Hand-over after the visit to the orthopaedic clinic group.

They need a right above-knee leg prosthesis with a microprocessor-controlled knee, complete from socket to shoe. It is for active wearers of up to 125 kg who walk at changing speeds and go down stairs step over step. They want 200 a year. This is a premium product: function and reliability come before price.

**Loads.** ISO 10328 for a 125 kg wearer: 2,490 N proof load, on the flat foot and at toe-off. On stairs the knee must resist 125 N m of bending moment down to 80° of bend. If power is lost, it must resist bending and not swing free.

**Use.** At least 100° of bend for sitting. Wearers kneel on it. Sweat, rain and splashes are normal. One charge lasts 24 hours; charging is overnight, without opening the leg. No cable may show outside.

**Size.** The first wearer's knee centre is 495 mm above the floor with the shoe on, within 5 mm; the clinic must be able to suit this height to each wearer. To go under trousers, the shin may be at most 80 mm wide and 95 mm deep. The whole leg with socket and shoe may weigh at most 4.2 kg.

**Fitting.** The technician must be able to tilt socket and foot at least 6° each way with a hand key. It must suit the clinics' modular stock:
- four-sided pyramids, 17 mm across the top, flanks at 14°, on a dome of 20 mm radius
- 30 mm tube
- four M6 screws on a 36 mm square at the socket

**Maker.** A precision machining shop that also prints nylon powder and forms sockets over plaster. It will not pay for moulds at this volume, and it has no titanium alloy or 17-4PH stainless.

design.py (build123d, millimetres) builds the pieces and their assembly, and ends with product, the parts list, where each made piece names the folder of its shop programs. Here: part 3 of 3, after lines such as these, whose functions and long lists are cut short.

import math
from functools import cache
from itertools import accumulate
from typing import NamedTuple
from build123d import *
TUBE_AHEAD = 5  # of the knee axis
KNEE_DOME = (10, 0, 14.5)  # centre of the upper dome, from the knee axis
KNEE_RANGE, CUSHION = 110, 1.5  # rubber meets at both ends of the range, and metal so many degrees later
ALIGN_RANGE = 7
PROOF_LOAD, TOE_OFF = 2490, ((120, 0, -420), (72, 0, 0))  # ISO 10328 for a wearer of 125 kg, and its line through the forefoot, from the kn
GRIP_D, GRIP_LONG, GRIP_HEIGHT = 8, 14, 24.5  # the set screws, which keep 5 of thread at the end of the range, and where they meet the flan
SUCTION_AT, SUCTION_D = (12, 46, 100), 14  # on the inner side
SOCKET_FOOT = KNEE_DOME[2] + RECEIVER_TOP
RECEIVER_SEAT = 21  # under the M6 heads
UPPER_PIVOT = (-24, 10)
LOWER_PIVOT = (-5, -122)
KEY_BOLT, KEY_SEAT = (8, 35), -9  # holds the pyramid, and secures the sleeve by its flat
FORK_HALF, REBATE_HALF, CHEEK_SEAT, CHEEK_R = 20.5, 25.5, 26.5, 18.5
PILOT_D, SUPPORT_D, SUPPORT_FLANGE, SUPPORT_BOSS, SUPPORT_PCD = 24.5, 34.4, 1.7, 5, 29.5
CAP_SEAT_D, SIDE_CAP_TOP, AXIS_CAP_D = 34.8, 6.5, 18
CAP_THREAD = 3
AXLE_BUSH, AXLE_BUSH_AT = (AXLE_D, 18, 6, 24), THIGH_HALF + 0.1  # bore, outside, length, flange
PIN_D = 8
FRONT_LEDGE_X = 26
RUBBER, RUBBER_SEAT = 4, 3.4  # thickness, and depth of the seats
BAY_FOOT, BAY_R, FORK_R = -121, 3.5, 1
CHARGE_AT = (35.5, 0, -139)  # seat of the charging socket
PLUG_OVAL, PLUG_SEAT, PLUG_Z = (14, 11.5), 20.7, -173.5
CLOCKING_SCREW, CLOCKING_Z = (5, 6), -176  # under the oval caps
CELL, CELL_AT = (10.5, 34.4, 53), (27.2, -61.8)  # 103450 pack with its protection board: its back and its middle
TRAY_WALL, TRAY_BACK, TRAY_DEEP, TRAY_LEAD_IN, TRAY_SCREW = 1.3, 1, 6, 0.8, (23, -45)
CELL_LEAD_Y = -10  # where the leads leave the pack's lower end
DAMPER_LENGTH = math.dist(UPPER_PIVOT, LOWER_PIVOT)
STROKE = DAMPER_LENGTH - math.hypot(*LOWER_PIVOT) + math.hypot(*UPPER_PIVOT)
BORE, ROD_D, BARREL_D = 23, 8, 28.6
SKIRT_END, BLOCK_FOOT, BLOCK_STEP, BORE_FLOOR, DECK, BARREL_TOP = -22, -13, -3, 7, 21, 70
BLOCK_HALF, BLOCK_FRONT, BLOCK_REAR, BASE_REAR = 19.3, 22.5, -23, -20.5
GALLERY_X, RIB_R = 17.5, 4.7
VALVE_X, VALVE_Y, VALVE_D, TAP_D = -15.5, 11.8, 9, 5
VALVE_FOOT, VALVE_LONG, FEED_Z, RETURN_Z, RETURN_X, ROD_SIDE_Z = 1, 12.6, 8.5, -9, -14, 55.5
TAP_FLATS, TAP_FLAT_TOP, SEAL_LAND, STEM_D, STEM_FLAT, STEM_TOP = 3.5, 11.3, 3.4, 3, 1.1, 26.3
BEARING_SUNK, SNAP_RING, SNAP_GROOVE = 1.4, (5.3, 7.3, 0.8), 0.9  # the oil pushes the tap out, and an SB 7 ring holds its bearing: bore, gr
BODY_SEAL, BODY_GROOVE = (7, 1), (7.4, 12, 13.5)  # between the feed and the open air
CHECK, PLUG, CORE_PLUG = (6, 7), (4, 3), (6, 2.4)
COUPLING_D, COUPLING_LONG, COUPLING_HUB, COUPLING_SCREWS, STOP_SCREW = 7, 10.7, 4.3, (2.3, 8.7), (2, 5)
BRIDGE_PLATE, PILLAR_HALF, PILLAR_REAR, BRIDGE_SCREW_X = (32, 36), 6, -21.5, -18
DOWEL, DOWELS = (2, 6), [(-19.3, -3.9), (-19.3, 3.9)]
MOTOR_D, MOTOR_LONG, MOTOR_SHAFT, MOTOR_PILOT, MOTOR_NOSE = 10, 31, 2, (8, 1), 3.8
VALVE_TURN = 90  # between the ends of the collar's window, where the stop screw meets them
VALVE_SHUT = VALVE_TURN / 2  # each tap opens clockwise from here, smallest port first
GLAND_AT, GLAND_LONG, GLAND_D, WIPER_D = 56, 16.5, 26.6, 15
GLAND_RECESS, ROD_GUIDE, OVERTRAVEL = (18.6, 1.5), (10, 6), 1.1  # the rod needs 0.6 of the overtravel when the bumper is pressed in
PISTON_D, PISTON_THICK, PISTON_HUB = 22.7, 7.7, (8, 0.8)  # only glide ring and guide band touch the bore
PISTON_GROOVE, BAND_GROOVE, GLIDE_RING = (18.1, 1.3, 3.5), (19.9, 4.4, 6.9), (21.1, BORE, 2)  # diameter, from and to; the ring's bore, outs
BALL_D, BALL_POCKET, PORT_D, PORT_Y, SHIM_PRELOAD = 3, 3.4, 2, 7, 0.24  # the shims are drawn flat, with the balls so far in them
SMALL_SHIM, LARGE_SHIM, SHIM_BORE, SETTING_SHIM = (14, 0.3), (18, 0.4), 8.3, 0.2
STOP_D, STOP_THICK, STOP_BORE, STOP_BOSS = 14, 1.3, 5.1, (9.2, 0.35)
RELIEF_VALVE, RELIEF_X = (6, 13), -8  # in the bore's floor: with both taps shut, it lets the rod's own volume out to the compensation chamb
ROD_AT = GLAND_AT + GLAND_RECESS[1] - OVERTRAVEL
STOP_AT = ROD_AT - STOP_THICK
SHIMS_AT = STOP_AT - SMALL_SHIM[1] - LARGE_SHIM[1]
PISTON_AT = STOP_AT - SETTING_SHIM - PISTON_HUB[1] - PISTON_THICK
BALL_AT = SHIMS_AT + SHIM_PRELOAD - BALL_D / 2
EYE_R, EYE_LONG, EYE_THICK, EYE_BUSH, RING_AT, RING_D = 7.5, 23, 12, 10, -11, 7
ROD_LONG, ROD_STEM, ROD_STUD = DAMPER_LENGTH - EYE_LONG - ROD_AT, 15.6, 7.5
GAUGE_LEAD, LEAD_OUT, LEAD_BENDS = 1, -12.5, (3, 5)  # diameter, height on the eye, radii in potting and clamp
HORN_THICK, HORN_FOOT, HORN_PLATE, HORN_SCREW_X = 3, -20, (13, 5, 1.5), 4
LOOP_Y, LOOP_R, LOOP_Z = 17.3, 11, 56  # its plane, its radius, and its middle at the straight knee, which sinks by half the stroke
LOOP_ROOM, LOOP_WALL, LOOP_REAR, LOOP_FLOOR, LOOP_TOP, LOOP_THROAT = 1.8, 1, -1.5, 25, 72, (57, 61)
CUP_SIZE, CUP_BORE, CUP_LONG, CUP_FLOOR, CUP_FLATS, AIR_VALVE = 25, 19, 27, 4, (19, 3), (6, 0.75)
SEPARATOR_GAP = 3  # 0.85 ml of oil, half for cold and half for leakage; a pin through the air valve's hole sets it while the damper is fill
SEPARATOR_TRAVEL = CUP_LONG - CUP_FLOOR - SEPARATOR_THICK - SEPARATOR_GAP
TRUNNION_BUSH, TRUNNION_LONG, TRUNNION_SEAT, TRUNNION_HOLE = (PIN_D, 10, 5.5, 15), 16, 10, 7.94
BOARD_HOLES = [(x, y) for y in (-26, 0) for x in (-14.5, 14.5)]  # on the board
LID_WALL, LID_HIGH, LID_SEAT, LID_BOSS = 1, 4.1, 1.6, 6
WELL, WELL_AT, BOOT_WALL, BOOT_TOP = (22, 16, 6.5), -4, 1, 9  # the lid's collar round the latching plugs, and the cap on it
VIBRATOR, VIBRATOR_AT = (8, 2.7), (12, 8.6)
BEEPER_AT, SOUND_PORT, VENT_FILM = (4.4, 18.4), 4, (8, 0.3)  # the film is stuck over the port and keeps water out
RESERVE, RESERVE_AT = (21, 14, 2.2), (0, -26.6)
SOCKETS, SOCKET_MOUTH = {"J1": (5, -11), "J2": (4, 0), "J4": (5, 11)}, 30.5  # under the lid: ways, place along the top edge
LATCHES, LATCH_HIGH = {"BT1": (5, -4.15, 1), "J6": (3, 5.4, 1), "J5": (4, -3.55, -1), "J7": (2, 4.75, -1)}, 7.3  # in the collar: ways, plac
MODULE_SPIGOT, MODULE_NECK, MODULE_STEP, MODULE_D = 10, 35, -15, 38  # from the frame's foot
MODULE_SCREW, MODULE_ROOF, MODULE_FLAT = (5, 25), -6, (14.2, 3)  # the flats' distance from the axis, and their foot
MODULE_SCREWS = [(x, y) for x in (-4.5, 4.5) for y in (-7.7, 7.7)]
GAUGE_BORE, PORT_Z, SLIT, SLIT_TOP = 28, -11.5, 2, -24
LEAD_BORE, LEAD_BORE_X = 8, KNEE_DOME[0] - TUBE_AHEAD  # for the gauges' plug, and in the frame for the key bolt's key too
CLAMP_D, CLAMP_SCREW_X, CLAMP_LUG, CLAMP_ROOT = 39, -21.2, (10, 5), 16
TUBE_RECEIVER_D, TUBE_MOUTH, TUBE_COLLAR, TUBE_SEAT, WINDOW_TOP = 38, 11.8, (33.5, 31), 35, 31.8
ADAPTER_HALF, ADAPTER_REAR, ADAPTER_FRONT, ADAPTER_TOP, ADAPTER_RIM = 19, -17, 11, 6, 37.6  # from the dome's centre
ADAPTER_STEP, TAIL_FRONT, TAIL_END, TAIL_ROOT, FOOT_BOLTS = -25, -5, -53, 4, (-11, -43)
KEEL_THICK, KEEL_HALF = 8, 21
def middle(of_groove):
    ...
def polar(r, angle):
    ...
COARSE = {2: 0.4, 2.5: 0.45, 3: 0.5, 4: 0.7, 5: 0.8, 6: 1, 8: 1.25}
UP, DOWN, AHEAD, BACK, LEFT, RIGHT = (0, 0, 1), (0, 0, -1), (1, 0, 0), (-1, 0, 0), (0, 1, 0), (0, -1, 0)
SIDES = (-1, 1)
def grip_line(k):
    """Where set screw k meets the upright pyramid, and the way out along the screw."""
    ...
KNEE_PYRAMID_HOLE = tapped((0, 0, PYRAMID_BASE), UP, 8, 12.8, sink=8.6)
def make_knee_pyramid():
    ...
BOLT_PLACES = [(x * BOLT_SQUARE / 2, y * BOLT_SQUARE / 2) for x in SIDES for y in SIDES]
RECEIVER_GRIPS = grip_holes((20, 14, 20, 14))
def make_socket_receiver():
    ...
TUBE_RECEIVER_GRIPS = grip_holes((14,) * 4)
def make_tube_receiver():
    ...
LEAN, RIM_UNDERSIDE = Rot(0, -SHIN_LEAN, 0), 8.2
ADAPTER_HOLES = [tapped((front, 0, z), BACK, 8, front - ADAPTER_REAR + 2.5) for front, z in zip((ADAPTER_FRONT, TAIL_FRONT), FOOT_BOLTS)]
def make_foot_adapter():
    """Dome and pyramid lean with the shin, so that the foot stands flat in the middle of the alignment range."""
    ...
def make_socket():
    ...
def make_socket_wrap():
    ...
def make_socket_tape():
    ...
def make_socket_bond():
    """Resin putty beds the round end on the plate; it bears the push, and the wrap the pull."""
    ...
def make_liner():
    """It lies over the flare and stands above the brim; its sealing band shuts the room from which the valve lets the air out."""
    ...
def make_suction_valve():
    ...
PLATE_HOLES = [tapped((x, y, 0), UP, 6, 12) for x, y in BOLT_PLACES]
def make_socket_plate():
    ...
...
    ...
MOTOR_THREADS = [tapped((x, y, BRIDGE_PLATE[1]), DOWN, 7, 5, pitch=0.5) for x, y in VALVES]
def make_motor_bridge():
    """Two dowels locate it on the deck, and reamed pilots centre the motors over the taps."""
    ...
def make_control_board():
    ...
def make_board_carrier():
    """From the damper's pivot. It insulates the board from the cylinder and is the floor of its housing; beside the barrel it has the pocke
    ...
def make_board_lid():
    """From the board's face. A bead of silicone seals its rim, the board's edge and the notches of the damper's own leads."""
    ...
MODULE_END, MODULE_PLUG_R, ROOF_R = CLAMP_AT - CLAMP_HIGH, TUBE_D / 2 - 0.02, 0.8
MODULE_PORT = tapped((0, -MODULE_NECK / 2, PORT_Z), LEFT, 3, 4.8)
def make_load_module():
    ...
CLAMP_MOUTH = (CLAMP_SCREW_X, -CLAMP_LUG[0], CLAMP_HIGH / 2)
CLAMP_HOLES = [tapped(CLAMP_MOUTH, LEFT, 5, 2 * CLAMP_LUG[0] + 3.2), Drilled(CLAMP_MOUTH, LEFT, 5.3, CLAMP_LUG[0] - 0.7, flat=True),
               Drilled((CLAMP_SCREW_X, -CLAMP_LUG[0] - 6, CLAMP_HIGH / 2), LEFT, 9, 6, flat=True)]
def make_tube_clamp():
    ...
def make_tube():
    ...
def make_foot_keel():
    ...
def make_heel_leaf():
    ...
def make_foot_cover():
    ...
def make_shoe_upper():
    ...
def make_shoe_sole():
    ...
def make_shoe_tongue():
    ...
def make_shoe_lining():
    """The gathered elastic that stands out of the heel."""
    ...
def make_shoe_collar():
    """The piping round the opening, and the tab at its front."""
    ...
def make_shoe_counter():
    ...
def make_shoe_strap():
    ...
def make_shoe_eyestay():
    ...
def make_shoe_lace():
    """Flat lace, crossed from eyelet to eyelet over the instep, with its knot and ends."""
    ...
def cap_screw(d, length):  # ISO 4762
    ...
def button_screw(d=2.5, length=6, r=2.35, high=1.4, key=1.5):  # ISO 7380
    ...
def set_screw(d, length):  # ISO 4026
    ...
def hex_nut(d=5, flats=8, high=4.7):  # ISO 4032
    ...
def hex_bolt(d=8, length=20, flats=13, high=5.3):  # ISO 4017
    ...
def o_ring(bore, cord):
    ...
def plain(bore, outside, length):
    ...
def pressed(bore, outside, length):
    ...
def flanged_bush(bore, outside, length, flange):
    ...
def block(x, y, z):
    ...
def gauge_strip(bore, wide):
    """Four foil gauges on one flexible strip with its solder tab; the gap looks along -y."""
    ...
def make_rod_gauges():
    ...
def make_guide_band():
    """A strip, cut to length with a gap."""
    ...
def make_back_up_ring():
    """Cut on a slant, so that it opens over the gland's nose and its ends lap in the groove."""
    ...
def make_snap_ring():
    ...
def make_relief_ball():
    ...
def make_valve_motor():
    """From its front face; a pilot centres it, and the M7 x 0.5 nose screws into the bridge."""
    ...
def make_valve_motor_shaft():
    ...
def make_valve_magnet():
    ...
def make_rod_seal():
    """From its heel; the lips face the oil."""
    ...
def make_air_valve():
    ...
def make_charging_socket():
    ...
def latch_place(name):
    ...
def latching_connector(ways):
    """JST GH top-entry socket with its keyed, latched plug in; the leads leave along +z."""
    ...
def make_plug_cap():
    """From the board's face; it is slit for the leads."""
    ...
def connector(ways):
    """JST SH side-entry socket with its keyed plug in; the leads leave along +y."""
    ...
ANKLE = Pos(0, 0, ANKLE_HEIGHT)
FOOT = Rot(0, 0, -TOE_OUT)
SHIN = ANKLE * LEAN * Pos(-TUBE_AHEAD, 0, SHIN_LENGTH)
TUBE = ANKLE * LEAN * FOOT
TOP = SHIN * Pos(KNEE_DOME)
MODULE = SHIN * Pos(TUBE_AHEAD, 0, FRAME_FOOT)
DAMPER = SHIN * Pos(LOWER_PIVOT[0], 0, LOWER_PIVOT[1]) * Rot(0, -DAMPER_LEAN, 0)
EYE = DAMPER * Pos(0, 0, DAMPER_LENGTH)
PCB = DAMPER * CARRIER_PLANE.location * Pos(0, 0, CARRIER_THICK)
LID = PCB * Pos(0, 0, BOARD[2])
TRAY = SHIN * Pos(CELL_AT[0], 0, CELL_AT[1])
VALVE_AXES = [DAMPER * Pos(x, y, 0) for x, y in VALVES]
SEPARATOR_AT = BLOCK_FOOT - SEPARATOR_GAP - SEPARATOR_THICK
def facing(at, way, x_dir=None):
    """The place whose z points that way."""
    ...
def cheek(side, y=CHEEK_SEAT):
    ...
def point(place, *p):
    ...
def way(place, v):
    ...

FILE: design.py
def grip_screws(receiver, pyramid):
    """The places of four set screws that are run in until they meet the flanks."""
    places = []
    for k in range(4):
        tip, out = grip_line(k)
        on_flank, normal = Vector(point(pyramid, tip)), Vector(way(pyramid, out))
        start, along = Vector(point(receiver, tip)), Vector(way(receiver, out))
        reach = ((on_flank - start).dot(normal) + 0.4 * GRIP_D * along.cross(normal).length) / along.dot(normal)
        places.append(facing(start + along * (reach + GRIP_LONG), along))
    return places


def socket_place(name):
    return LID * Pos(SOCKETS[name][1], SOCKET_MOUTH)


GRIPS = grip_screws(TOP, TOP) + grip_screws(TUBE, ANKLE * FOOT * LEAN)
GRIP_COPIES = [f"Alignment screw-{n}" for n in range(1, 9)]


# ================================================================ words for the product
def copies(name, *numbers):
    return [f"{name}-{n}" for n in numbers or (1,)]


def each(*names):
    return [f"{name}-1" for name in names]


def made(name, material, finish, threads=(), **more):
    return {name: {"folder": name.lower().replace(" ", "_"), "material": material, "finish": finish, **({"threads": list(threads)} if threads else {}), **more}}


def bought(name, what, **more):
    return {name: {"bought": what, **more}}


def thread(male, d, pitch, z0, z1):
    return {"male": male, "d": d, "pitch": pitch, "from": [0, 0, z0], "to": [0, 0, z1]}


def taps(holes):
    return [hole.thread() for hole in holes if hole.tap]

def put(names, place=None, toward=UP, travel=30, **more):
    names = [names] if isinstance(names, str) else names
    return {"put": names, **({"from": way(place, toward), "travel": travel} if place is not None else {}), **more}


def group(name, *steps):
    return {"group": name, "steps": list(steps)}


def joint(name, kind, on, moves, place, at, axis, **more):
    return {"name": name, "type": kind, "on": on, "moves": moves, "at": point(place, *at), "axis": way(place, axis), **more}


def lead(d, colour, *stops):
    """A cable through (body, place, point, heading)."""
    return {"d": d, "finish": f"{colour} plastic", "through": [[body, point(place, *at), way(place, Vector(heading).normalized())] for body, place, at, heading in stops]}


def into(name, across_by=0):
    """The last stops of a lead that runs through a notch of the lid to its plug."""
    return [("damper", socket_place(name), (across_by, ahead, 1.5), (0, -1, 0)) for ahead in (6, 2)]


def latched(name, across_by=0):
    """The last stops of a lead that runs through the cap to its plug."""
    return [("damper", LID * latch_place(name), (across_by, 0, high), DOWN) for high in (BOOT_TOP + 0.5, LATCH_HIGH)]


if __name__ == "__main__":
    support, side_cap, axis_cap, trunnion, screw_cap = make_bushing_support(), make_side_cap(), make_axis_cap(), make_trunnion(), make_screw_cap()
    valve_body, tap, coupling, valve_magnet, grip = make_valve_body(), make_valve_tap(), make_coupling(), make_valve_magnet(), set_screw(GRIP_D, GRIP_LONG)
    motor, motor_shaft, check_valve, plug = make_valve_motor(), make_valve_motor_shaft(), pressed(3, *CHECK), pressed(0, *PLUG)
    small_screw, socket_screw, board_screw, module_screw = button_screw(), cap_screw(6, 20), cap_screw(2, 8), cap_screw(*MODULE_SCREW)
    assembly = Compound(children=[
        SHIN * make_socket(),  # Socket-1
        SHIN * make_socket_wrap(),  # Socket wrap-1
        SHIN * make_socket_tape(),  # Socket tape-1
        SHIN * make_socket_bond(),  # Socket bond-1
        SHIN * make_liner(),  # Liner-1
        SHIN * facing(SUCTION_AT, LEFT) * make_suction_valve(),  # Suction valve-1
        SHIN * Pos(KNEE_DOME[0], 0, SOCKET_FOOT) * make_socket_plate(),  # Socket plate-1
        TOP * make_socket_receiver(),  # Socket receiver-1
        *[TOP * facing((x, y, RECEIVER_SEAT), DOWN) * socket_screw for x, y in BOLT_PLACES],  # Socket screw
        *[place * grip for place in GRIPS],  # Alignment screw
        TOP * make_knee_pyramid(),  # Knee pyramid-1
        SHIN * make_thigh_piece(),  # Thigh piece-1
        SHIN * facing((KNEE_DOME[0], 0, KEY_SEAT), DOWN) * cap_screw(*KEY_BOLT),  # Key bolt-1
        SHIN * facing((0, 0, 0), LEFT, AHEAD) * make_axle_sleeve(),  # Axle sleeve-1
        cheek(1, MAGNET_SEAT) * plain(0, 6, 3),  # Knee magnet-1
        SHIN * facing(PIN_MOUTH, RIGHT) * make_pivot_pin(),  # Pivot pin-1
        SHIN * make_shin_frame(),  # Shin frame-1
        SHIN * BUMPER_AT * make_extension_bumper(),  # Extension bumper-1
        *[SHIN * Pos(RUBBER_SEAT, 0) * facing(seat.at, BACK) * make_flexion_buffer() for seat in BUFFER_SEATS],  # Flexion buffer
        SHIN * facing(CHARGE_AT, AHEAD) * make_charging_socket(),  # Charging socket-1
        *[cheek(side) * support for side in SIDES],  # Bushing support
        *[cheek(side, AXLE_BUSH_AT) * flanged_bush(*AXLE_BUSH) for side in SIDES],  # Axle bushing
        *[cheek(side) * Pos(*polar(SUPPORT_PCD / 2, a), SUPPORT_FLANGE) * small_screw for side in SIDES for a in SUPPORT_ANGLES],  # Support screw
        cheek(1, CHEEK_SEAT - 1.5) * plain(0, 8, 3),  # Knee angle sensor-1
        *[cheek(side) * side_cap for side in SIDES],  # Side cap
        *[cheek(side, CHEEK_SEAT + SIDE_CAP_TOP) * axis_cap for side in SIDES],  # Axis cap
        *[DAMPER * facing((0, side * (BLOCK_HALF - TRUNNION_SEAT), 0), (0, side, 0)) * trunnion for side in SIDES],  # Trunnion
        SHIN * make_calf_cover(),  # Calf cover-1
        SHIN * make_front_cover(),  # Front cover-1
        TRAY * make_battery_tray(),  # Battery tray-1
        TRAY * Pos(CELL[0] / 2, 0, 0) * make_battery(),  # Battery-1
        *[SHIN * facing((FRONT_LEDGE_X + TRAY_WALL, side * TRAY_SCREW[0], TRAY_SCREW[1]), AHEAD) * small_screw for side in SIDES],  # Tray screw
        DAMPER * make_cylinder(),  # Cylinder-1
        *[DAMPER * facing((0, side * (FORK_HALF - 1), 0), (0, side, 0)) * flanged_bush(*TRUNNION_BUSH) for side in SIDES],  # Trunnion bushing
        *[DAMPER * Pos(x, y, VALVE_FOOT - CHECK[1]) * check_valve for x, y in [*VALVES, (0, 0), (GALLERY_X, 0)]],  # Check valve
        DAMPER * Pos(RELIEF_X, 0, BORE_FLOOR - RELIEF_VALVE[1]) * pressed(1.5, *RELIEF_VALVE),  # Relief valve-1
        *[DAMPER * facing(at, along) * plug for at, along, depth in CROSS_DRILLINGS],  # Sealing plug
        DAMPER * Pos(GALLERY_X, 0, BLOCK_FOOT) * pressed(0, *CORE_PLUG),  # Core plug-1
        DAMPER * Pos(GALLERY_X, 0, BARREL_TOP) * plain(4.2, 8, 1),  # Filler washer-1
        DAMPER * Pos(GALLERY_X, 0, BARREL_TOP + 1) * cap_screw(4, 6),  # Filler screw-1
        DAMPER * Pos(0, 0, GLAND_AT) * make_gland(),  # Gland-1
        DAMPER * Pos(0, 0, GLAND_AT + GUIDE_AT) * pressed(ROD_D + 0.02, *ROD_GUIDE),  # Rod guide-1
        DAMPER * Pos(0, 0, GLAND_AT + (GLAND_GROOVE[1] + BACK_UP_AT) / 2) * o_ring(20.5, 1.5),  # Gland seal-1
        DAMPER * Pos(0, 0, GLAND_AT + BACK_UP_AT) * make_back_up_ring(),  # Back-up ring-1
        DAMPER * Pos(0, 0, GLAND_AT + ROD_GROOVE[2]) * make_rod_seal(),  # Rod seal-1
        DAMPER * Pos(0, 0, GLAND_AT + WIPER_AT) * plain(ROD_D, WIPER_D, 3),  # Wiper-1
        DAMPER * Pos(0, 0, ROD_AT) * make_rod(),  # Rod-1
        DAMPER * Pos(0, 0, STOP_AT) * make_stop_washer(),  # Stop washer-1
        DAMPER * Pos(0, 0, STOP_AT - SETTING_SHIM) * plain(STOP_BORE, PISTON_HUB[0], SETTING_SHIM),  # Setting shim-1
        DAMPER * Pos(0, 0, SHIMS_AT + LARGE_SHIM[1]) * make_small_shim(),  # Small shim-1
        DAMPER * Pos(0, 0, SHIMS_AT) * make_large_shim(),  # Large shim-1
        DAMPER * Pos(0, 0, PISTON_AT) * make_piston(),  # Piston-1
        *[DAMPER * Pos(0, side * PORT_Y, BALL_AT) * make_relief_ball() for side in SIDES],  # Relief ball
        DAMPER * Pos(0, 0, PISTON_AT + middle(PISTON_GROOVE)) * o_ring(18, 1.8),  # Piston seal-1
        DAMPER * Pos(0, 0, PISTON_AT + middle(PISTON_GROOVE) - GLIDE_RING[2] / 2) * plain(*GLIDE_RING),  # Glide ring-1
        DAMPER * Pos(0, 0, PISTON_AT) * make_guide_band(),  # Guide band-1
        DAMPER * facing((0, 0, PISTON_AT), DOWN, AHEAD) * hex_nut(),  # Piston nut-1
        EYE * make_rod_eye(),  # Rod eye-1
        EYE * facing((0, -EYE_THICK / 2, 0), LEFT) * pressed(PIN_D + 0.02, EYE_BUSH, EYE_THICK),  # Eye bushing-1
        EYE * PROVING_RING * make_rod_gauges(),  # Rod gauges-1
        EYE * make_gauge_potting(),  # Gauge potting-1
        EYE * make_lead_clamp(),  # Lead clamp-1
        *[EYE * Pos(0, HORN_PLATE[2]) * facing(hole.at, LEFT) * cap_screw(2, 4) for hole in EYE_CLAMP_HOLES],  # Eye screw
        DAMPER * Pos(0, 0, BLOCK_FOOT) * make_compensation_cup(),  # Compensation cup-1
        DAMPER * Pos(0, 0, BLOCK_FOOT - CUP_STEP / 2) * o_ring(21, 1.2),  # Cup seal-1
        DAMPER * Pos(0, 0, SEPARATOR_AT) * make_separator(),  # Separator-1
        DAMPER * Pos(0, 0, SEPARATOR_AT + middle(SEPARATOR_GROOVE)) * o_ring(16, 1.5),  # Separator seal-1
        DAMPER * facing((0, 0, BLOCK_FOOT - CUP_LONG), DOWN) * make_air_valve(),  # Air valve-1
        *[axis * Pos(0, 0, VALVE_FOOT) * valve_body for axis in VALVE_AXES],  # Valve body
        *[axis * Pos(0, 0, VALVE_FOOT + middle(BODY_GROOVE)) * o_ring(*BODY_SEAL) for axis in VALVE_AXES],  # Body seal
        *[axis * tap for axis in VALVE_AXES],  # Valve tap
        *[axis * Pos(0, 0, TAP_TOP + 0.8) * o_ring(3.2, 1) for axis in VALVE_AXES],  # Stem seal
        *[axis * Pos(0, 0, STEM_FOOT) * plain(4.34, 7, 3) for axis in VALVE_AXES],  # Valve bearing outer ring
        *[axis * Pos(0, 0, STEM_FOOT) * plain(STEM_D, 4.3, 3) for axis in VALVE_AXES],  # Valve bearing inner ring
        *[axis * Pos(0, 0, DECK - BEARING_SUNK) * make_snap_ring() for axis in VALVE_AXES],  # Snap ring
        *[axis * Pos(0, 0, DECK) * coupling for axis in VALVE_AXES],  # Coupling
        *[axis * Pos(0, 0, DECK + COUPLING_HUB) * valve_magnet for axis in VALVE_AXES],  # Valve magnet
        *[axis * facing((-STEM_FLAT - STOP_SCREW[1], 0, DECK + COUPLING_SCREWS[0]), BACK) * set_screw(*STOP_SCREW) for axis in VALVE_AXES],  # Stop screw
        *[axis * facing((-0.8 - 3, 0, DECK + COUPLING_SCREWS[1]), BACK) * set_screw(2, 3) for axis in VALVE_AXES],  # Coupling screw
        DAMPER * make_motor_bridge(),  # Motor bridge-1
        *[DAMPER * Pos(x, y, DECK - DOWEL[1] / 2) * plain(0, *DOWEL) for x, y in DOWELS],  # Bridge dowel
        DAMPER * Pos(BRIDGE_SCREW_X, 0, BRIDGE_PLATE[1]) * cap_screw(3, 20),  # Bridge screw-1
        *[axis * Pos(0, 0, BRIDGE_PLATE[1]) * motor for axis in VALVE_AXES],  # Valve motor
        *[axis * Pos(0, 0, BRIDGE_PLATE[1]) * motor_shaft for axis in VALVE_AXES],  # Valve motor shaft
        *[DAMPER * facing((VALVE_X - 0.5, side * PILLAR_HALF, DECK + COUPLING_HUB + 1.5), (0, side, 0), AHEAD) * block(4, 3, 1.5) for side in SIDES],  # Valve angle sensor
        DAMPER * make_board_carrier(),  # Board carrier-1
        PCB * make_control_board(),  # Control board-1
        LID * make_board_lid(),  # Board lid-1
        LID * make_plug_cap(),  # Plug cap-1
        LID * Pos(*BEEPER_AT, LID_HIGH) * plain(0, *VENT_FILM),  # Vent film-1
        *[LID * Pos(x, y, LID_SEAT) * board_screw for x, y in BOARD_HOLES],  # Board screw
        *[socket_place(name) * connector(5) for name in ("J1", "J4")],  # Servo connector
        socket_place("J2") * connector(4),  # Gauge connector-1
        LID * latch_place("BT1") * latching_connector(5),  # Supply connector-1
        LID * latch_place("J5") * latching_connector(4),  # Module connector-1
        LID * latch_place("J6") * latching_connector(3),  # Angle connector-1
        LID * latch_place("J7") * latching_connector(2),  # Charge connector-1
        LID * Pos(VIBRATOR_AT) * plain(0, *VIBRATOR),  # Vibrator-1
        LID * Pos(RESERVE_AT) * block(*RESERVE),  # Reserve capacitor-1
        MODULE * make_load_module(),  # Load module-1
        MODULE * Pos(0, 0, PORT_Z) * gauge_strip(GAUGE_BORE, 8),  # Module gauges-1
        MODULE * facing((0, -MODULE_NECK / 2, PORT_Z), RIGHT) * set_screw(3, 3),  # Port screw-1
        *[MODULE * facing((x, y, MODULE_ROOF), DOWN) * module_screw for x, y in MODULE_SCREWS],  # Module screw
        *[SHIN * facing((TUBE_AHEAD, side * (MODULE_FLAT[0] + CLOCKING_SCREW[1]), CLOCKING_Z), (0, side, 0)) * set_screw(*CLOCKING_SCREW) for side in SIDES],  # Clocking screw
        *[SHIN * facing((TUBE_AHEAD, side * PLUG_SEAT, PLUG_Z), (0, side, 0), (-side, 0, 0)) * screw_cap for side in SIDES],  # Screw cap
        MODULE * Pos(0, 0, MODULE_END) * make_tube_clamp(),  # Tube clamp-1
        MODULE * facing(Vector(CLAMP_MOUTH) + Vector(0, 0, MODULE_END), RIGHT) * cap_screw(5, 20),  # Clamp screw-1
        TUBE * Pos(0, 0, TUBE_SEAT) * make_tube(),  # Tube-1
        TUBE * make_tube_receiver(),  # Tube receiver-1
        ANKLE * FOOT * make_foot_adapter(),  # Foot adapter-1
        *[ANKLE * FOOT * facing((ADAPTER_REAR - KEEL_THICK, 0, z), BACK) * plain(8.4, 16, 1.6) for z in FOOT_BOLTS],  # Foot washer
        *[ANKLE * FOOT * facing((ADAPTER_REAR - KEEL_THICK - 1.6, 0, z), BACK, UP) * hex_bolt() for z in FOOT_BOLTS],  # Foot bolt
        FOOT * make_foot_keel(),  # Foot keel-1
        FOOT * make_heel_leaf(),  # Heel leaf-1
        FOOT * make_foot_cover(),  # Foot cover-1
        FOOT * make_shoe_upper(),  # Shoe upper-1
        FOOT * make_shoe_sole(),  # Shoe sole-1
        FOOT * make_shoe_tongue(),  # Shoe tongue-1
        FOOT * make_shoe_lining(),  # Shoe lining-1
        FOOT * make_shoe_collar(),  # Shoe collar-1
        FOOT * make_shoe_counter(),  # Shoe counter-1
        FOOT * make_shoe_strap(),  # Shoe strap-1
        FOOT * make_shoe_eyestay(),  # Shoe eyestay-1
        FOOT * make_shoe_lace(),  # Shoe lace-1
    ])

    ALUMINIUM, STAINLESS, HARD_STAINLESS = "aluminium 7075-T6", "stainless steel 303", "stainless steel 420"
    ANODISED, WHITE = "#161618 anodised", "#ecebe7 paint"
    PLATED = "nickel"
    FOOT_UNIT, SHOE = "carbon spring foot, size 25, with its cover", "sports shoe, right"  # springs and shoe flex in walking, and are drawn rigid
    MOTOR = "DC gear motor 10 mm, 3.6 V 1.5 W, planetary gearbox 16:1"
    NBR = dict(material="rubber NBR", finish="black rubber")
    SCREW_NAMES = [f"{where} {side} screw" for where in ("socket", "ankle") for side in ("front", "left", "rear", "right")]
    VALVE_NAMES, OPEN, ON_BARREL = ("flexion valve", "extension valve"), 1, BARREL_D / 2 + 0.55
    PLUGS = ("Gauge connector", "Supply connector", "Module connector", "Angle connector", "Charge connector")
    SHOE_PARTS = each("Shoe upper", "Shoe sole", "Shoe tongue", "Shoe lining", "Shoe collar", "Shoe counter", "Shoe strap", "Shoe eyestay", "Shoe lace")
    ALIGNMENT = {"tilt": [-ALIGN_RANGE, ALIGN_RANGE], "lean": [-ALIGN_RANGE, ALIGN_RANGE], "turn": [-2, 2]}

    def backed_off(screws):
        """How far four set screws are turned out to let the pyramid go through its range."""
        return dict.fromkeys(screws, round((polar(GRIP_HEIGHT, ALIGN_RANGE)[1] + 0.7) / COARSE[8] * 360))

    def pose(knee, flexion, extension, seconds):
        pivot = Vector(*UPPER_PIVOT).rotate(Axis.Z, knee)
        oil = (DAMPER_LENGTH - (pivot - Vector(*LOWER_PIVOT)).length) * (ROD_D / CUP_BORE) ** 2
        valves = {name: VALVE_SHUT - VALVE_TURN * share for name, share in zip(VALVE_NAMES, (flexion, extension))}
        return {"move": {"knee": knee, "separator": max(oil, 0), **valves}, "seconds": seconds}

    product = {
        "name": "Above-knee leg with microprocessor knee",
        "yearly": 200,
        "pieces": {
            **made("Socket", "PETG", "#c6bfb6 plastic"),  # shaped to its wearer
            **bought("Socket wrap", "glass-fibre casting tape, blue", finish="#2a68c4 plastic", material="PA6-GF30", grams=125),  # knitted glass in polyurethane resin
            **bought("Socket tape", "adhesive cloth tape, skin coloured", finish="#e3b48f plastic", material="fabric", grams=2),
            **bought("Socket bond", "two-part acrylic bonding resin with filler", finish="#cfc6b4 plastic", material="acrylic", grams=20),  # poured, it fills the gap that is drawn round the socket
            **bought("Liner", "silicone seal-in liner, thigh size", finish="#d3a888 rubber", material="silicone", grams=330),
            **bought("Suction valve", "one-way suction valve for sockets", finish="white plastic", material="ABS", grams=2.5),
            **made("Socket plate", ALUMINIUM, "aluminium", taps(PLATE_HOLES)),
            **made("Socket receiver", ALUMINIUM, "aluminium", taps(RECEIVER_GRIPS)),
            **bought("Socket screw", "ISO4762 M6x20"),
            **bought("Alignment screw", f"ISO4026 M{GRIP_D}x{GRIP_LONG}", finish="stainless steel"),
            **made("Knee pyramid", HARD_STAINLESS, PLATED, taps([KNEE_PYRAMID_HOLE])),
            **made("Thigh piece", ALUMINIUM, ANODISED, [THIGH_PIN_HOLES[0].thread(PIN_SHANK)]),
            **bought("Key bolt", "ISO4762 M8x35"),
            **made("Axle sleeve", STAINLESS, "stainless steel"),
            **bought("Knee magnet", "MAGNET 6x3"),  # magnetised across
            **made("Pivot pin", HARD_STAINLESS, "stainless steel", [thread(True, 5, 0.8, PIN_RELIEF[1], -PIN_LONG)]),
            **made("Shin frame", ALUMINIUM, ANODISED, taps([*frame_side_holes(-1), *frame_side_holes(1), *FRAME_FOOT_HOLES, *CLOCKING_HOLES, *FRAME_TRAY_HOLES, *CHARGE_HOLES])),
            **made("Extension bumper", "rubber NBR", "black rubber"),  # 90 Shore A
            **made("Flexion buffer", "rubber NBR", "black rubber"),
            **bought("Charging socket", "sealed magnetic charging socket M8 x 0.75, 5 V 1 A, with lead and plug", finish="nickel", grams=2, threads=[thread(True, 8, 0.75, 0, -5.5)]),
            **made("Bushing support", ALUMINIUM, ANODISED, [thread(False, CAP_THREAD, 0.5, SUPPORT_BOSS, SENSOR_SEAT[1])]),
            **bought("Axle bushing", "PTFE-lined flanged plain bearing 16 x 18 x 6", finish="dark grey plastic", material="phosphor bronze", grams=3),  # all plain bearings are bronze and PTFE on a steel back
            **bought("Support screw", "ISO7380 M2.5x6"),
            **bought("Knee angle sensor", "magnetic rotary encoder 8 x 3, 3.3 V 0.04 W, voltage output", finish="aluminium", grams=0.5),
            **made("Side cap", "PA12", "#161618 paint"),
            **made("Axis cap", STAINLESS, "stainless steel", [thread(True, CAP_THREAD, 0.5, CAP_RELIEF[1], CAP_STUD)]),
            **made("Trunnion", HARD_STAINLESS, "stainless steel", taps([PULLER_THREAD])),
            **made("Calf cover", "PA12", WHITE),
            **made("Front cover", "PA12", WHITE),
            **made("Battery tray", "PA12", "black plastic"),
            **bought("Battery", "lithium-ion battery pack 103450, 3.7 V 2000 mAh, with protection circuit, thermistor, lead and keyed plug", finish="dark grey plastic", grams=40),
            **bought("Tray screw", "ISO7380 M2.5x6"),
            **bought("Vibrator", "surface-mount coin vibrator 8 x 2.7, 3 V 0.2 W", finish="steel", grams=0.7),
            **bought("Reserve capacitor", "flat supercapacitor 21 x 14 x 2.2, 220 mF 5.5 V, 0.3 ohm", finish="aluminium", grams=1),
            **made("Cylinder", ALUMINIUM, ANODISED, [thread(False, 25, 1, BARREL_TOP, MOUTH_THREAD), *taps([CUP_SEAT, *CYLINDER_TOP_HOLES, *CYLINDER_JIG_HOLES])]),
            **bought("Trunnion bushing", "PTFE-lined flanged plain bearing 8 x 10 x 5.5", finish="dark grey plastic", material="phosphor bronze", grams=1.5),
            **bought("Check valve", "check valve insert 6 x 7, 350 bar", finish="stainless steel", material="stainless steel 304", grams=1),
            **bought("Relief valve", "spring-loaded relief check valve insert 6 x 13, opens at 230 bar, 1 l/min", finish="stainless steel", material="stainless steel 304", grams=2),
            **bought("Sealing plug", "expander sealing plug 4 x 3, 350 bar", finish="stainless steel", material="stainless steel 304", grams=0.3),
            **bought("Core plug", "expander sealing plug 6 x 2.4", finish="stainless steel", material="stainless steel 304", grams=0.5),
            **bought("Filler washer", "copper sealing washer DIN 7603 A 4 x 8 x 1", finish="copper", material="copper", grams=0.3),
            **bought("Filler screw", "ISO4762 M4x6"),
            **made("Gland", ALUMINIUM, "aluminium", [thread(True, 25, 1, *GLAND_THREAD)]),
            **bought("Rod guide", "PTFE-lined plain bearing 8 x 10 x 6", finish="bronze", material="phosphor bronze", grams=1.5),
            **bought("Gland seal", "ORING 20.5x1.5", **NBR),
            **bought("Back-up ring", "PTFE back-up ring 21 x 23.4 x 1, scarf-cut", finish="white plastic", material="PTFE", grams=0.2, flexible=True),
            **bought("Rod seal", "polyurethane U-cup rod seal 8 x 11 x 2.5, 250 bar", finish="blue rubber", material="TPU", grams=0.1),  # the relief balls let at most 62 bar of the peak past the piston
            **bought("Wiper", "cased rod wiper 8 x 15 x 3", grams=1, **NBR),
            **made("Rod", HARD_STAINLESS, "stainless steel", [thread(True, 5, 0.8, STEM_THREAD_END, -ROD_STEM), thread(True, 6, 1, ROD_RELIEF[2], ROD_LONG + ROD_STUD)]),
            **made("Stop washer", HARD_STAINLESS, "stainless steel"),
            **bought("Setting shim", "precision shim washer 5 x 8 x 0.2, stocked in steps of 0.02", finish="steel", material="stainless spring steel 301", grams=0.05),
            **made("Small shim", "stainless spring steel 301", "stainless steel", flexible=True),
            **made("Large shim", "stainless spring steel 301", "stainless steel", flexible=True),
            **made("Piston", "alloy steel 42CrMo4", "steel"),
            **bought("Relief ball", f"BALL {BALL_D}"),
            **bought("Piston seal", "ORING 18x1.8", **NBR),  # it lies still, and presses the glide ring out
            **bought("Glide ring", "carbon-filled PTFE piston seal ring for a 23 bore, groove 18.1 x 2.2, 400 bar", finish="dark grey plastic", material="PTFE", grams=0.3, flexible=True),  # stretched over a cone, and sized in a sleeve
            **bought("Guide band", "carbon-filled PTFE guide strip 2.5 x 1.55", finish="dark grey plastic", material="PTFE", grams=0.5, flexible=True),
            **bought("Piston nut", "ISO4032 M5"),  # class 10
            **made("Rod eye", HARD_STAINLESS, "stainless steel", taps([EYE_THREAD, *EYE_CLAMP_HOLES])),

            **bought("Eye bushing", "PTFE-lined plain bearing 8 x 10 x 12", finish="bronze", material="phosphor bronze", grams=2.5),
            **bought("Rod gauges", "strain gauge full bridge sensor 1000 ohm, small strip", finish="#b8741a plastic", grams=0.2),
            **bought("Gauge potting", "neutral-cure silicone potting compound", finish="black rubber", material="silicone", grams=0.5),
            **made("Lead clamp", "PA12", "black plastic"),
            **bought("Eye screw", "ISO4762 M2x4"),
            **made("Compensation cup", ALUMINIUM, ANODISED, [thread(True, CUP_SIZE, 1, *CUP_THREAD), thread(False, *AIR_VALVE, -CUP_LONG, CUP_FLOOR - CUP_LONG)]),
            **bought("Cup seal", "ORING 21x1.2", **NBR),
            **made("Separator", "acetal (POM)", "white plastic"),
            **bought("Separator seal", "ORING 16x1.5", **NBR),
            **bought("Air valve", "self-sealing needle charging plug M6 x 0.75 with bonded seal, 60 bar", finish="stainless steel", material="stainless steel 304", grams=1, threads=[thread(True, *AIR_VALVE, 0, -CUP_FLOOR)]),
            **made("Valve body", "brass C360", "brass"),
            **bought("Body seal", "ORING 7x1", **NBR),
            **made("Valve tap", STAINLESS, "stainless steel"),
            **bought("Stem seal", "ORING 3.2x1", **NBR),
            **bought("Valve bearing outer ring", "BEARING 683"),
            **bought("Valve bearing inner ring", "BEARING 683"),
            **bought("Snap ring", "internal snap ring (circlip) SB 7, groove 7.3 x 0.9", finish="steel", material="spring steel", grams=0.1, flexible=True),
            **made("Coupling", "brass C360", "brass", taps(COUPLING_HOLES)),
            **bought("Valve magnet", "ring magnet 8 x 6 x 2.5 with a D bore, magnetised across", finish="nickel", grams=0.4),
            **bought("Stop screw", "ISO4026 M2x5"),
            **bought("Coupling screw", "ISO4026 M2x3"),
            **made("Motor bridge", ALUMINIUM, ANODISED, [hole.thread(MOTOR_PILOT[1] + 0.6) for hole in MOTOR_THREADS]),
            **bought("Bridge dowel", "ISO2338 2x6"),
            **bought("Bridge screw", "ISO4762 M3x20"),
            **bought("Valve motor", MOTOR, finish="black paint", grams=13, threads=[thread(True, 7, 0.5, -MOTOR_PILOT[1], -MOTOR_NOSE)]),
            **bought("Valve motor shaft", MOTOR, finish="steel", grams=0.3),
            **bought("Valve angle sensor", "linear Hall sensor, flat TO-92, 3.3 V 0.02 W", finish="black plastic", grams=0.1),
            **made("Board carrier", "PA12", "black plastic"),
            **made("Control board", "FR4", "green"),
            **made("Board lid", "PA12", "black plastic"),
            **bought("Plug cap", "rectangular silicone cap 22 x 16", finish="black rubber", material="silicone", grams=1),
            **bought("Vent film", "waterproof acoustic vent film 8 x 0.3, backed with polyester fleece, self-adhesive, for a 4 mm port", finish="white plastic", material="fabric", grams=0.02),  # the glue grips the fleece
            **bought("Board screw", "ISO4762 M2x8"),
            **bought("Servo connector", "JST SH connector, socket and plug, 5 ways, 1 A", finish="white plastic", grams=0.2),
            **bought("Gauge connector", "JST SH connector, socket and plug, 4 ways, 1 A", finish="white plastic", grams=0.2),
            **{name: {"bought": f"JST GH connector, top-entry socket and latching plug, {ways} ways, 1 A a way", "finish": "white plastic", "grams": 0.3} for name, ways in zip(PLUGS[1:], (5, 4, 3, 2))},
            **made("Load module", ALUMINIUM, "aluminium", taps([MODULE_PORT])),
            **bought("Module gauges", "strain gauge full bridge sensor 1000 ohm, long strip", finish="#b8741a plastic", grams=0.5),
            **bought("Port screw", "ISO4026 M3x3", finish="blackened steel"),
            **bought("Module screw", "ISO4762 M5x25"),  # class 12.9
            **bought("Clocking screw", "ISO4026 M5x6"),
            **made("Screw cap", "PA12", WHITE),
            **made("Tube clamp", ALUMINIUM, ANODISED, [CLAMP_HOLES[0].thread(CLAMP_LUG[0] + SLIT / 2)]),
            **bought("Clamp screw", "ISO4762 M5x20"),  # class 12.9
            **made("Tube", ALUMINIUM, "#c3c5c8 anodised"),
            **made("Tube receiver", HARD_STAINLESS, PLATED, taps(TUBE_RECEIVER_GRIPS)),
            **made("Foot adapter", HARD_STAINLESS, PLATED, taps(ADAPTER_HOLES)),
            **bought("Foot washer", "ISO7089 M8"),
            **bought("Foot bolt", "ISO4017 M8x20", finish="stainless steel"),
            **bought("Foot keel", FOOT_UNIT, finish="#34373c plastic", material="carbon fibre laminate", grams=105),
            **bought("Heel leaf", FOOT_UNIT, finish="#34373c plastic", material="carbon fibre laminate", grams=40),
            **bought("Foot cover", FOOT_UNIT, finish="#efe6d6 plastic", material="foam", grams=190),
            **bought("Shoe upper", SHOE, finish="#f4f3f5 plastic", material="leather", grams=130),
            **bought("Shoe sole", SHOE, finish="#1d2230 rubber", material="rubber", grams=160),
            **bought("Shoe tongue", SHOE, finish="#22335a plastic", material="leather", grams=5),
            **bought("Shoe lining", SHOE, finish="white plastic", material="fabric", grams=2),
            **bought("Shoe collar", SHOE, finish="#ddd4bf plastic", material="leather", grams=3),
            **bought("Shoe counter", SHOE, finish="#22304f plastic", material="leather", grams=8),
            **bought("Shoe strap", SHOE, finish="#ddd4bf plastic", material="leather", grams=5),
            **bought("Shoe eyestay", SHOE, finish="#ddd4bf plastic", material="leather", grams=5),
            **bought("Shoe lace", SHOE, finish="white plastic", material="fabric", grams=3),
        },
        "bodies": {
            "socket": [*each("Socket", "Socket bond", "Socket wrap", "Socket tape", "Liner", "Suction valve", "Socket plate", "Socket receiver"), *copies("Socket screw", 1, 2, 3, 4)],
            "thigh": each("Knee pyramid", "Thigh piece", "Key bolt", "Axle sleeve", "Knee magnet", "Pivot pin"),
            "shin": [*each("Shin frame", "Extension bumper", "Charging socket", "Knee angle sensor", "Calf cover", "Front cover", "Battery tray", "Battery", "Load module", "Module gauges", "Port screw",
                           "Tube clamp", "Clamp screw", "Tube", "Tube receiver"), *copies("Support screw", *range(1, 9)), *copies("Module screw", 1, 2, 3, 4),
                     *(c for name in ("Bushing support", "Axle bushing", "Side cap", "Axis cap", "Trunnion bushing", "Tray screw", "Flexion buffer", "Clocking screw", "Screw cap") for c in copies(name, 1, 2))],
            "damper": [*each("Cylinder", "Relief valve", "Core plug", "Filler washer", "Filler screw", "Gland", "Gland seal", "Back-up ring", "Rod guide", "Rod seal", "Wiper", "Compensation cup", "Cup seal", "Air valve", "Motor bridge", "Bridge screw", "Board carrier",
                             "Control board", "Board lid", "Plug cap", "Vent film", "Vibrator", "Reserve capacitor", *PLUGS), *copies("Check valve", 1, 2, 3, 4), *copies("Sealing plug", *range(1, 7)), *copies("Board screw", 1, 2, 3, 4),
                       *(c for name in ("Trunnion", "Valve body", "Body seal", "Stem seal", "Valve bearing outer ring", "Snap ring", "Bridge dowel", "Valve motor", "Valve angle sensor", "Servo connector") for c in copies(name, 1, 2))],
            "rod": [*each("Rod", "Stop washer", "Setting shim", "Small shim", "Large shim", "Piston", "Piston seal", "Glide ring", "Guide band", "Piston nut", "Rod eye", "Eye bushing", "Rod gauges", "Gauge potting", "Lead clamp"),
                    *copies("Relief ball", 1, 2), *copies("Eye screw", 1, 2)],
            "separator": each("Separator", "Separator seal"),
            **{body: [f"{name}-{n}" for name in ("Valve tap", "Valve bearing inner ring", "Coupling", "Valve magnet", "Stop screw", "Coupling screw", "Valve motor shaft")] for n, body in enumerate(VALVE_NAMES, 1)},
            "foot": [*each("Foot adapter", "Foot keel", "Heel leaf", "Foot cover"), *SHOE_PARTS, *copies("Foot washer", 1, 2), *copies("Foot bolt", 1, 2)],
            **{body: [copy] for body, copy in zip(SCREW_NAMES, GRIP_COPIES)},
        },
        # Threads that carry load or turn with a joint are set with thread locker. Alignment and clamp screws: 10 N m; socket and module screws: 7; piston nut: 6; rod eye: 4; key bolt and gland: 25.
        # The alignment screws' thread is as long as a standard receiver's wall. The load module is squared by its clocking screws before it is drawn tight, and its lead's hole is shut with silicone.
        "joins": [
            ["Socket bond-1", "Socket-1", "glue"], ["Socket plate-1", "Socket bond-1", "glue"], ["Socket wrap-1", "Socket-1", "glue"], ["Socket wrap-1", "Socket bond-1", "glue"], ["Socket wrap-1", "Socket plate-1", "glue"],
            ["Socket tape-1", "Socket-1", "glue"], ["Suction valve-1", "Socket-1", "glue"], ["Liner-1", "Socket-1", "rests"],  # the liner is rolled on the limb and held by suction
            ["Knee magnet-1", "Axle sleeve-1", "glue"], ["Knee angle sensor-1", "Bushing support-2", "glue"],
            ["Calf cover-1", "Shin frame-1", "snap"], ["Front cover-1", "Shin frame-1", "snap"], ["Battery-1", "Battery tray-1", "snap"],
            *([c, "Shin frame-1", "glue"] for c in ["Extension bumper-1", *copies("Flexion buffer", 1, 2)]), ["Axle sleeve-1", "Thigh piece-1", "press"], ["Plug cap-1", "Board lid-1", "press"], ["Vent film-1", "Board lid-1", "glue"],
            ["Module gauges-1", "Load module-1", "glue"], ["Rod gauges-1", "Rod eye-1", "glue"], ["Gauge potting-1", "Rod eye-1", "glue"],
            ["Tube clamp-1", "Load module-1", "clamp"], ["Tube-1", "Load module-1", "clamp"], ["Tube receiver-1", "Tube-1", "press"],
            ["Rod guide-1", "Gland-1", "press"], ["Wiper-1", "Gland-1", "press"], ["Eye bushing-1", "Rod eye-1", "press"], ["Core plug-1", "Cylinder-1", "press"],
            *([c, "Cylinder-1", "press"] for c in ["Relief valve-1", *copies("Check valve", 1, 2, 3, 4), *copies("Sealing plug", *range(1, 7))]),
            *([f"{a}-{n}", b.format(n), how] for n in (1, 2) for a, b, how in (
                ("Axle bushing", "Bushing support-{}", "press"), ("Trunnion bushing", "Shin frame-1", "press"), ("Trunnion", "Cylinder-1", "press"), ("Valve body", "Cylinder-1", "press"),
                ("Bridge dowel", "Cylinder-1", "press"), ("Valve bearing outer ring", "Valve body-{}", "press"), ("Valve bearing inner ring", "Valve tap-{}", "press"),
                ("Valve magnet", "Coupling-{}", "glue"), ("Valve angle sensor", "Motor bridge-1", "glue"), ("Servo connector", "Control board-1", "solder"))),
            *([c, "Shin frame-1", "glue"] for c in copies("Screw cap", 1, 2)),  # on adhesive film, and prised off to reach the screws
            *([c, "Control board-1", "solder"] for c in each("Vibrator", "Reserve capacitor", *PLUGS)),
        ],
        "joints": [
            *(joint(name, "screw", "socket" if n < 4 else "shin", name, place, (0, 0, 0), UP, pitch=COARSE[8], range=[0, turns * 360], comes_out=True)
              for n, (name, place, turns) in enumerate(zip(SCREW_NAMES, GRIPS, (17, 13, 17, 13, 12, 12, 12, 12)))),
            joint("socket alignment", "ball", "socket", "thigh", TOP, (0, 0, 0), UP, range=ALIGNMENT, after=backed_off(SCREW_NAMES[:4]), holds_by=[GRIP_COPIES[0], "Knee pyramid-1"]),
            joint("knee", "hinge", "thigh", "shin", SHIN, (0, 0, 0), LEFT, range=[0, KNEE_RANGE], holds_by="load", lifted=True),
            joint("damper rock", "hinge", "shin", "damper", DAMPER, (0, 0, 0), LEFT, range=[-1.9, 10.6]),
            joint("rod", "slide", "damper", "rod", DAMPER, (0, 0, GLAND_AT), DOWN, range=[0, STROKE + 0.1]),
            joint("separator", "slide", "damper", "separator", DAMPER, (0, 0, SEPARATOR_AT), DOWN, range=[-SEPARATOR_GAP, SEPARATOR_TRAVEL], holds_by="load"),  # it floats between oil and air
            *(joint(name, "hinge", "damper", name, axis, (0, 0, DECK), UP, range=[-VALVE_SHUT, VALVE_SHUT]) for name, axis in zip(VALVE_NAMES, VALVE_AXES)),
            joint("ankle alignment", "ball", "shin", "foot", TUBE, (0, 0, 0), UP, range=ALIGNMENT, after=backed_off(SCREW_NAMES[4:]), holds_by=[GRIP_COPIES[4], "Foot adapter-1"]),
        ],
        "loops": [{"between": ["rod", "thigh"], "at": point(EYE, 0, 0, 0), "axis": list(LEFT)}],
        "stops": [{"joint": "knee", "at": 0, "between": ["Thigh piece-1", "Extension bumper-1"]},
                  {"joint": "knee", "at": KNEE_RANGE, "between": ["Thigh piece-1", "Flexion buffer-1"]},
                  {"joint": "separator", "at": -SEPARATOR_GAP, "between": ["Separator-1", "Cylinder-1"]},
                  {"joint": "separator", "at": SEPARATOR_TRAVEL, "between": ["Separator-1", "Compensation cup-1"]},
                  *({"joint": name, "at": end * VALVE_SHUT, "between": [f"Stop screw-{n}", f"Valve body-{n}"]} for n, name in enumerate(VALVE_NAMES, 1) for end in SIDES)],
        "drives": [{"joint": name, "by": [f"Valve motor-{n}", f"Valve motor shaft-{n}"], "rated": 0.012, "peak": 0.02, "speed": 3600, "brake": False} for n, name in enumerate(VALVE_NAMES, 1)],
        # Rails: the pack's 3.7 V (1.2 A at most, on two ways each of its socket BT1; 2 A fuse) feeds two H-bridges and the vibrator; a regulator makes 3.3 V (60 mA) of it for processor, radio and beeper.
        # Sensors and amplifiers get the 3.3 V through a switch. A knee that lies still drops them and sleeps at 0.15 mA until it is moved; one that is switched off by radio, until it is put on charge.
        # Flexion motor (0.5 A stalled): bridge A, and its Hall sensor: an analogue input, both by J1. Extension motor and sensor: bridge B, by J4.
        # Rod gauges: J2; load module's gauges: J5; each has its own amplifier. Knee angle sensor: J6. The charging socket's 5 V reach the charger by J7, which fills the pack overnight at 0.3 A and ends at 30 mA: the 5 V meanwhile feed the rest past the pack.
        # There is no stop button. If the pack runs low or is lost, the flexion valve is driven on to its shut stop and the beeper sounds: that takes 22 mC, and the reserve capacitor has 150.
        # BT1 and J5 to J7 are plugged through the frame's front window; their leads lie there in loops, as the damper rocks. The leads of sensors and gauges have three or four cores in one jacket
        "cables": [
            *(lead(0.7, colour, ("damper", DAMPER, (VALVE_X + 4.7, side * (VALVE_Y + 1.7), 61 + pin), (0.94, side * 0.34, 0)), ("damper", DAMPER, (-3, side * ON_BARREL, 61 + pin), AHEAD), ("damper", DAMPER, (3, side * ON_BARREL, 61 + pin), AHEAD),
                   ("damper", DAMPER, (20, side * 12 + pin, 59.5), (1, -side * 0.2, -0.2)), *into(name, pin)) for side, name in zip(SIDES, ("J1", "J4")) for colour, pin in (("red", 2), ("black", 1))),
            *(lead(0.8, "grey", ("damper", DAMPER, (VALVE_X - 2.5, side * (PILLAR_HALF + 0.75), 27.3), BACK), ("damper", DAMPER, (VALVE_X - 6.5, side * 11.5, 28), (0, side, 0)),
                   ("damper", DAMPER, (VALVE_X, side * 18, 29), AHEAD), *(("damper", DAMPER, (x, side * ON_BARREL, 41 + x), (1, 0, 1)) for x in (-4, 4)),
                   ("damper", DAMPER, (21, side * 12 - 1.2, 57.5), AHEAD), *into(name, -1.2))
              for side, name in zip(SIDES, ("J1", "J4"))),
            lead(GAUGE_LEAD, "black", ("rod", EYE, (0, 0, LEAD_OUT + LEAD_BENDS[0]), DOWN), *(("rod", EYE, (0, y, LEAD_OUT), LEFT) for y in (LEAD_BENDS[0], LOOP_Y - LEAD_BENDS[1])),
                 *(("rod", EYE, (0, LOOP_Y, z), DOWN) for z in (LEAD_OUT - LEAD_BENDS[1], HORN_FOOT)), ("damper", DAMPER, (0, LOOP_Y, LOOP_Z), DOWN), ("damper", DAMPER, (LOOP_R, LOOP_Y, LOOP_Z - LOOP_R), AHEAD),
                 *(("damper", DAMPER, (2 * LOOP_R, LOOP_Y, z), UP) for z in (LOOP_Z, LOOP_THROAT[1])), ("damper", DAMPER, (24, LOOP_Y / 2, 69), (0.25, -1, 0)), ("damper", DAMPER, (26.2, 0, 60), DOWN), *into("J2")),
            lead(1, "grey", ("shin", cheek(1), (4, 0, 0.8), AHEAD), ("shin", cheek(1), (28, 0, 1.1), AHEAD), ("shin", SHIN, (24, 26.6, -29.5), AHEAD), ("shin", SHIN, (30.5, 21.5, -38), DOWN),
                 ("shin", SHIN, (31, 19.8, -88), DOWN), ("shin", SHIN, (31, 17, -104), DOWN), ("shin", SHIN, (34.5, 10, -109), RIGHT), *latched("J6")),
            *(lead(0.8, colour, ("shin", TRAY, (CELL[0] / 2, CELL_LEAD_Y - pin, -CELL[2] / 2), DOWN), ("shin", SHIN, (32.5, -15 - pin, -103), DOWN), ("shin", SHIN, (34.5, -10, -109 - pin), LEFT), *latched("BT1", pin))
              for colour, pin in (("red", -1.5), ("yellow", 0), ("black", 1.5))),
            lead(1, "black", ("shin", MODULE, (0, GAUGE_BORE / 2 - 2, PORT_Z - 3), RIGHT), *(("shin", MODULE, (LEAD_BORE_X + x, 0, z), UP) for x, z in ((0, MODULE_ROOF), (1, 16))),
                 ("shin", SHIN, (16, -1, -162.3), (1, -0.3, 0.1)), ("shin", SHIN, (24, -4, -158.5), (1, -0.2, 1.4)),
                 ("shin", SHIN, (28.6, -5, -147), UP), ("shin", SHIN, (28.6, -5, BAY_FOOT - 2), UP), ("shin", SHIN, (35, -7, -115), UP), *latched("J5")),
            *(lead(0.8, colour, ("shin", SHIN, (CHARGE_AT[0] - 5.5, pin, CHARGE_AT[2]), BACK), ("shin", SHIN, (28.6, 1 + pin, -135), UP), ("shin", SHIN, (28.6, 4 + pin, BAY_FOOT - 2), UP),
                   ("shin", SHIN, (35, 6 + pin, -115), UP), *latched("J7", pin)) for colour, pin in (("red", -0.6), ("black", 0.6))),
        ],
        "order": [
            group("gland", put("Gland-1"), put("Rod guide-1", DAMPER, DOWN), put("Rod seal-1", DAMPER), put("Wiper-1", DAMPER), put("Back-up ring-1", DAMPER, DOWN), put("Gland seal-1", DAMPER, DOWN)),
            group("eye", put("Rod eye-1"), put("Eye bushing-1", DAMPER, RIGHT), put("Rod gauges-1", DAMPER, LEFT), put("Lead clamp-1", DAMPER, LEFT), put(copies("Eye screw", 1, 2), DAMPER, LEFT),
                  put("Gauge potting-1", in_place="poured")),
            group("rod", put("Piston-1"), *(put(c, DAMPER, DOWN, 10) for c in each("Piston seal", "Glide ring")), put(copies("Relief ball", 1, 2), DAMPER, UP, 10),
                  *(put(c, DAMPER) for c in each("Guide band", "Large shim", "Small shim", "Setting shim", "Stop washer", "Rod")), put("Piston nut-1", DAMPER, DOWN), put("@gland", DAMPER, UP, 70), put("@eye", DAMPER)),
            *(group(f"valve {n}", put(f"Valve body-{n}"), put(f"Stem seal-{n}", DAMPER, DOWN, 20), put(f"Valve tap-{n}", DAMPER, DOWN),
                    put([f"Valve bearing outer ring-{n}", f"Valve bearing inner ring-{n}"], DAMPER, UP, 12), put(f"Snap ring-{n}", DAMPER, UP, 12), put(f"Body seal-{n}", DAMPER, DOWN, 20)) for n in (1, 2)),
            *(group(f"coupling {n}", put(f"Coupling-{n}"), put(f"Valve magnet-{n}", DAMPER, UP, 15)) for n in (1, 2)),
            group("bridge", put("Motor bridge-1"), put("Valve angle sensor-1", DAMPER, RIGHT), put("Valve angle sensor-2", DAMPER, LEFT)),
            group("cup", put("Compensation cup-1"), group("separator", put("Separator-1"), put("Separator seal-1", DAMPER, UP, 10)), put("@separator", DAMPER),
                  put("Cup seal-1", DAMPER, UP, 10)),
            group("board", put("Control board-1"), put([*copies("Servo connector", 1, 2), *each("Vibrator", "Reserve capacitor", *PLUGS)], DAMPER, AHEAD, 10)),
            group("damper", put("Cylinder-1"), put([*copies("Check valve", 1, 2), "Relief valve-1"], DAMPER, UP, 80), put(copies("Check valve", 3, 4), DAMPER, DOWN), put("Core plug-1", DAMPER, DOWN, 15),
                  *(put(f"Sealing plug-{n}", DAMPER, -Vector(along), 10) for n, (at, along, depth) in enumerate(CROSS_DRILLINGS, 1)),
                  put(copies("Bridge dowel", 1, 2), DAMPER, UP, 60), *(put(f"@{name} {n}", DAMPER, UP, 75) for name in ("valve", "coupling") for n in (1, 2)), put(copies("Stop screw", 1, 2), DAMPER, BACK, 15),
                  put("@bridge", DAMPER, UP, 55), put("Bridge screw-1", DAMPER, UP, 55),
                  *(put([f"Valve motor-{n}", f"Valve motor shaft-{n}"], DAMPER, UP, 45) for n in (1, 2)),
                  put("@rod", DAMPER, UP, 35), put("@cup", DAMPER, DOWN, 15), put("Filler washer-1", DAMPER, UP, 8), put("Filler screw-1", DAMPER, UP, 12), put("Air valve-1", DAMPER, DOWN, 10),
                  put(copies("Coupling screw", 1, 2), DAMPER, BACK, 15),  # once the charge has taken up the play, so that no thrust reaches the motors
                  put("Board carrier-1", DAMPER, AHEAD), put("@board", DAMPER, AHEAD, 10), put("Board lid-1", DAMPER, AHEAD, 12), put("Vent film-1", DAMPER, AHEAD, 12), put(copies("Board screw", 1, 2, 3, 4), DAMPER, AHEAD, 12)),
            group("sleeve", put("Axle sleeve-1"), put("Knee magnet-1", SHIN, LEFT, 10)),
            group("right support", put("Bushing support-1"), put("Axle bushing-1", SHIN, LEFT, 12)),
            group("left support", put("Bushing support-2"), put("Knee angle sensor-1", SHIN, RIGHT, 12), put("Axle bushing-2", SHIN, RIGHT, 12)),
            group("thigh", put("Thigh piece-1"), put("Knee pyramid-1", SHIN, UP, 15)),
            group("module", put("Load module-1"), put("Module gauges-1", SHIN, DOWN, 50), put("Port screw-1", SHIN, RIGHT, 10), put("Tube clamp-1", SHIN, DOWN, 20)),
            group("tube", put("Tube-1"), put("Tube receiver-1", SHIN, DOWN, 45)),
            group("socket", put("Socket plate-1"), put("Socket bond-1", in_place="poured"), put("Socket-1", SHIN, UP, 10), put("Socket wrap-1", in_place="wound"), put("Socket tape-1", SHIN, RIGHT, 50),
                  put("Socket receiver-1", SHIN, DOWN, 10), put(copies("Socket screw", 1, 2, 3, 4), SHIN, DOWN, 35), put("Suction valve-1", SHIN, LEFT, 20), put("Liner-1", SHIN, UP, 300)),
            group("foot", put(each("Foot keel", "Heel leaf", "Foot cover")), put("Foot adapter-1", FOOT, UP, 70), put(copies("Foot washer", 1, 2), FOOT, BACK, 40),
                  put(copies("Foot bolt", 1, 2), FOOT, BACK, 50)),
            put("Shin frame-1"), put("Trunnion bushing-1", SHIN, LEFT, 12), put("Trunnion bushing-2", SHIN, RIGHT, 12), put("Extension bumper-1", SHIN, UP, 45), put(copies("Flexion buffer", 1, 2), SHIN, BACK, 40),
            put("Charging socket-1", SHIN, AHEAD, 15), put("@thigh", SHIN, UP, 45), put("@sleeve", SHIN, RIGHT, 65), put("Key bolt-1", path=[way(SHIN, (0, 0, -65)), way(SHIN, (-60, 0, 0))]),
            put("@module", SHIN, DOWN, 25), put("Clocking screw-1", SHIN, RIGHT, 20), put("Clocking screw-2", SHIN, LEFT, 20), put(copies("Module screw", 1, 2, 3, 4), SHIN, DOWN, 75),
            put("Screw cap-1", SHIN, RIGHT, 10), put("Screw cap-2", SHIN, LEFT, 10),
            put("@right support", SHIN, RIGHT, 20), put("@left support", SHIN, LEFT, 20), put(copies("Support screw", 1, 2, 3, 4), SHIN, RIGHT, 15), put(copies("Support screw", 5, 6, 7, 8), SHIN, LEFT, 15),
            put("@damper", SHIN, BACK, 70), put("Trunnion-1", SHIN, RIGHT, 20), put("Trunnion-2", SHIN, LEFT, 20), put("Pivot pin-1", SHIN, RIGHT, 50),
            put("Battery tray-1", SHIN, AHEAD, 25), put(copies("Tray screw", 1, 2), SHIN, AHEAD, 20), put("Battery-1", SHIN, AHEAD, 20), put("Plug cap-1", DAMPER, AHEAD, 5),
            put("Side cap-1", SHIN, RIGHT, 10), put("Side cap-2", SHIN, LEFT, 10), put("Axis cap-1", SHIN, RIGHT, 10), put("Axis cap-2", SHIN, LEFT, 10),
            put("Calf cover-1", SHIN, BACK, 50), put("Front cover-1", SHIN, AHEAD, 40),
            put("@tube", SHIN, DOWN, 35), put("Clamp screw-1", SHIN, RIGHT, 25),
            put("@foot", SHIN, DOWN, 25), *(put(copy, place, UP, 20) for copy, place in zip(GRIP_COPIES[4:], GRIPS[4:])),
            put(SHOE_PARTS, in_place="opened"),  # unlaced and pulled on
            put("@socket", SHIN, UP, 25), *(put(copy, place, UP, 22) for copy, place in zip(GRIP_COPIES[:4], GRIPS)),
        ],
        "show": [pose(0, OPEN, 0.3, 0.3), pose(62, OPEN, 0.3, 0.7), pose(8, 0.5, OPEN, 0.6), pose(0, 0.1, 0.1, 0.3), pose(15, 0.1, 0.3, 0.5), pose(0, OPEN, 0.3, 0.5),  # one stride
                 pose(KNEE_RANGE, 0.3, 0.3, 1.8), pose(0, 0.3, OPEN, 1.3)],
        "stands": False,
        "mounted": ["Socket-1"],  # the wearer's thigh holds it
        "carries": [{"on": ["Foot adapter-1"], "newtons": PROOF_LOAD, "way": way(SHIN, UP)}],  # on the flat foot; toe-off stands under "loads"
        "spec": {
            "grams": 3500,
            "volts": 3.7, "run_hours": 24,
            "mates": [["Socket receiver-1", "holes 36"]],
            "loads": [{"joint": "knee", "newton_metres": 125}, {"in": "Cylinder-1", "bar": 270},  # 1 N m a kg down to 80 degrees, as on stairs; the pressure with both reliefs open
                      {"on": "Foot adapter-1", "newtons": PROOF_LOAD, "at": point(SHIN, TOE_OFF[0]), "way": way(SHIN, (Vector(TOE_OFF[1]) - Vector(TOE_OFF[0])).normalized())}],
            "flows": [{"of": "oil", "bar": 270, "in": point(DAMPER, 0, 0, DECK), "out": point(DAMPER, 0, 0, BLOCK_FOOT - SEPARATOR_GAP / 2), "bore": 0.8,
                       "open": {"flexion valve": -VALVE_SHUT}}],
        },
    }
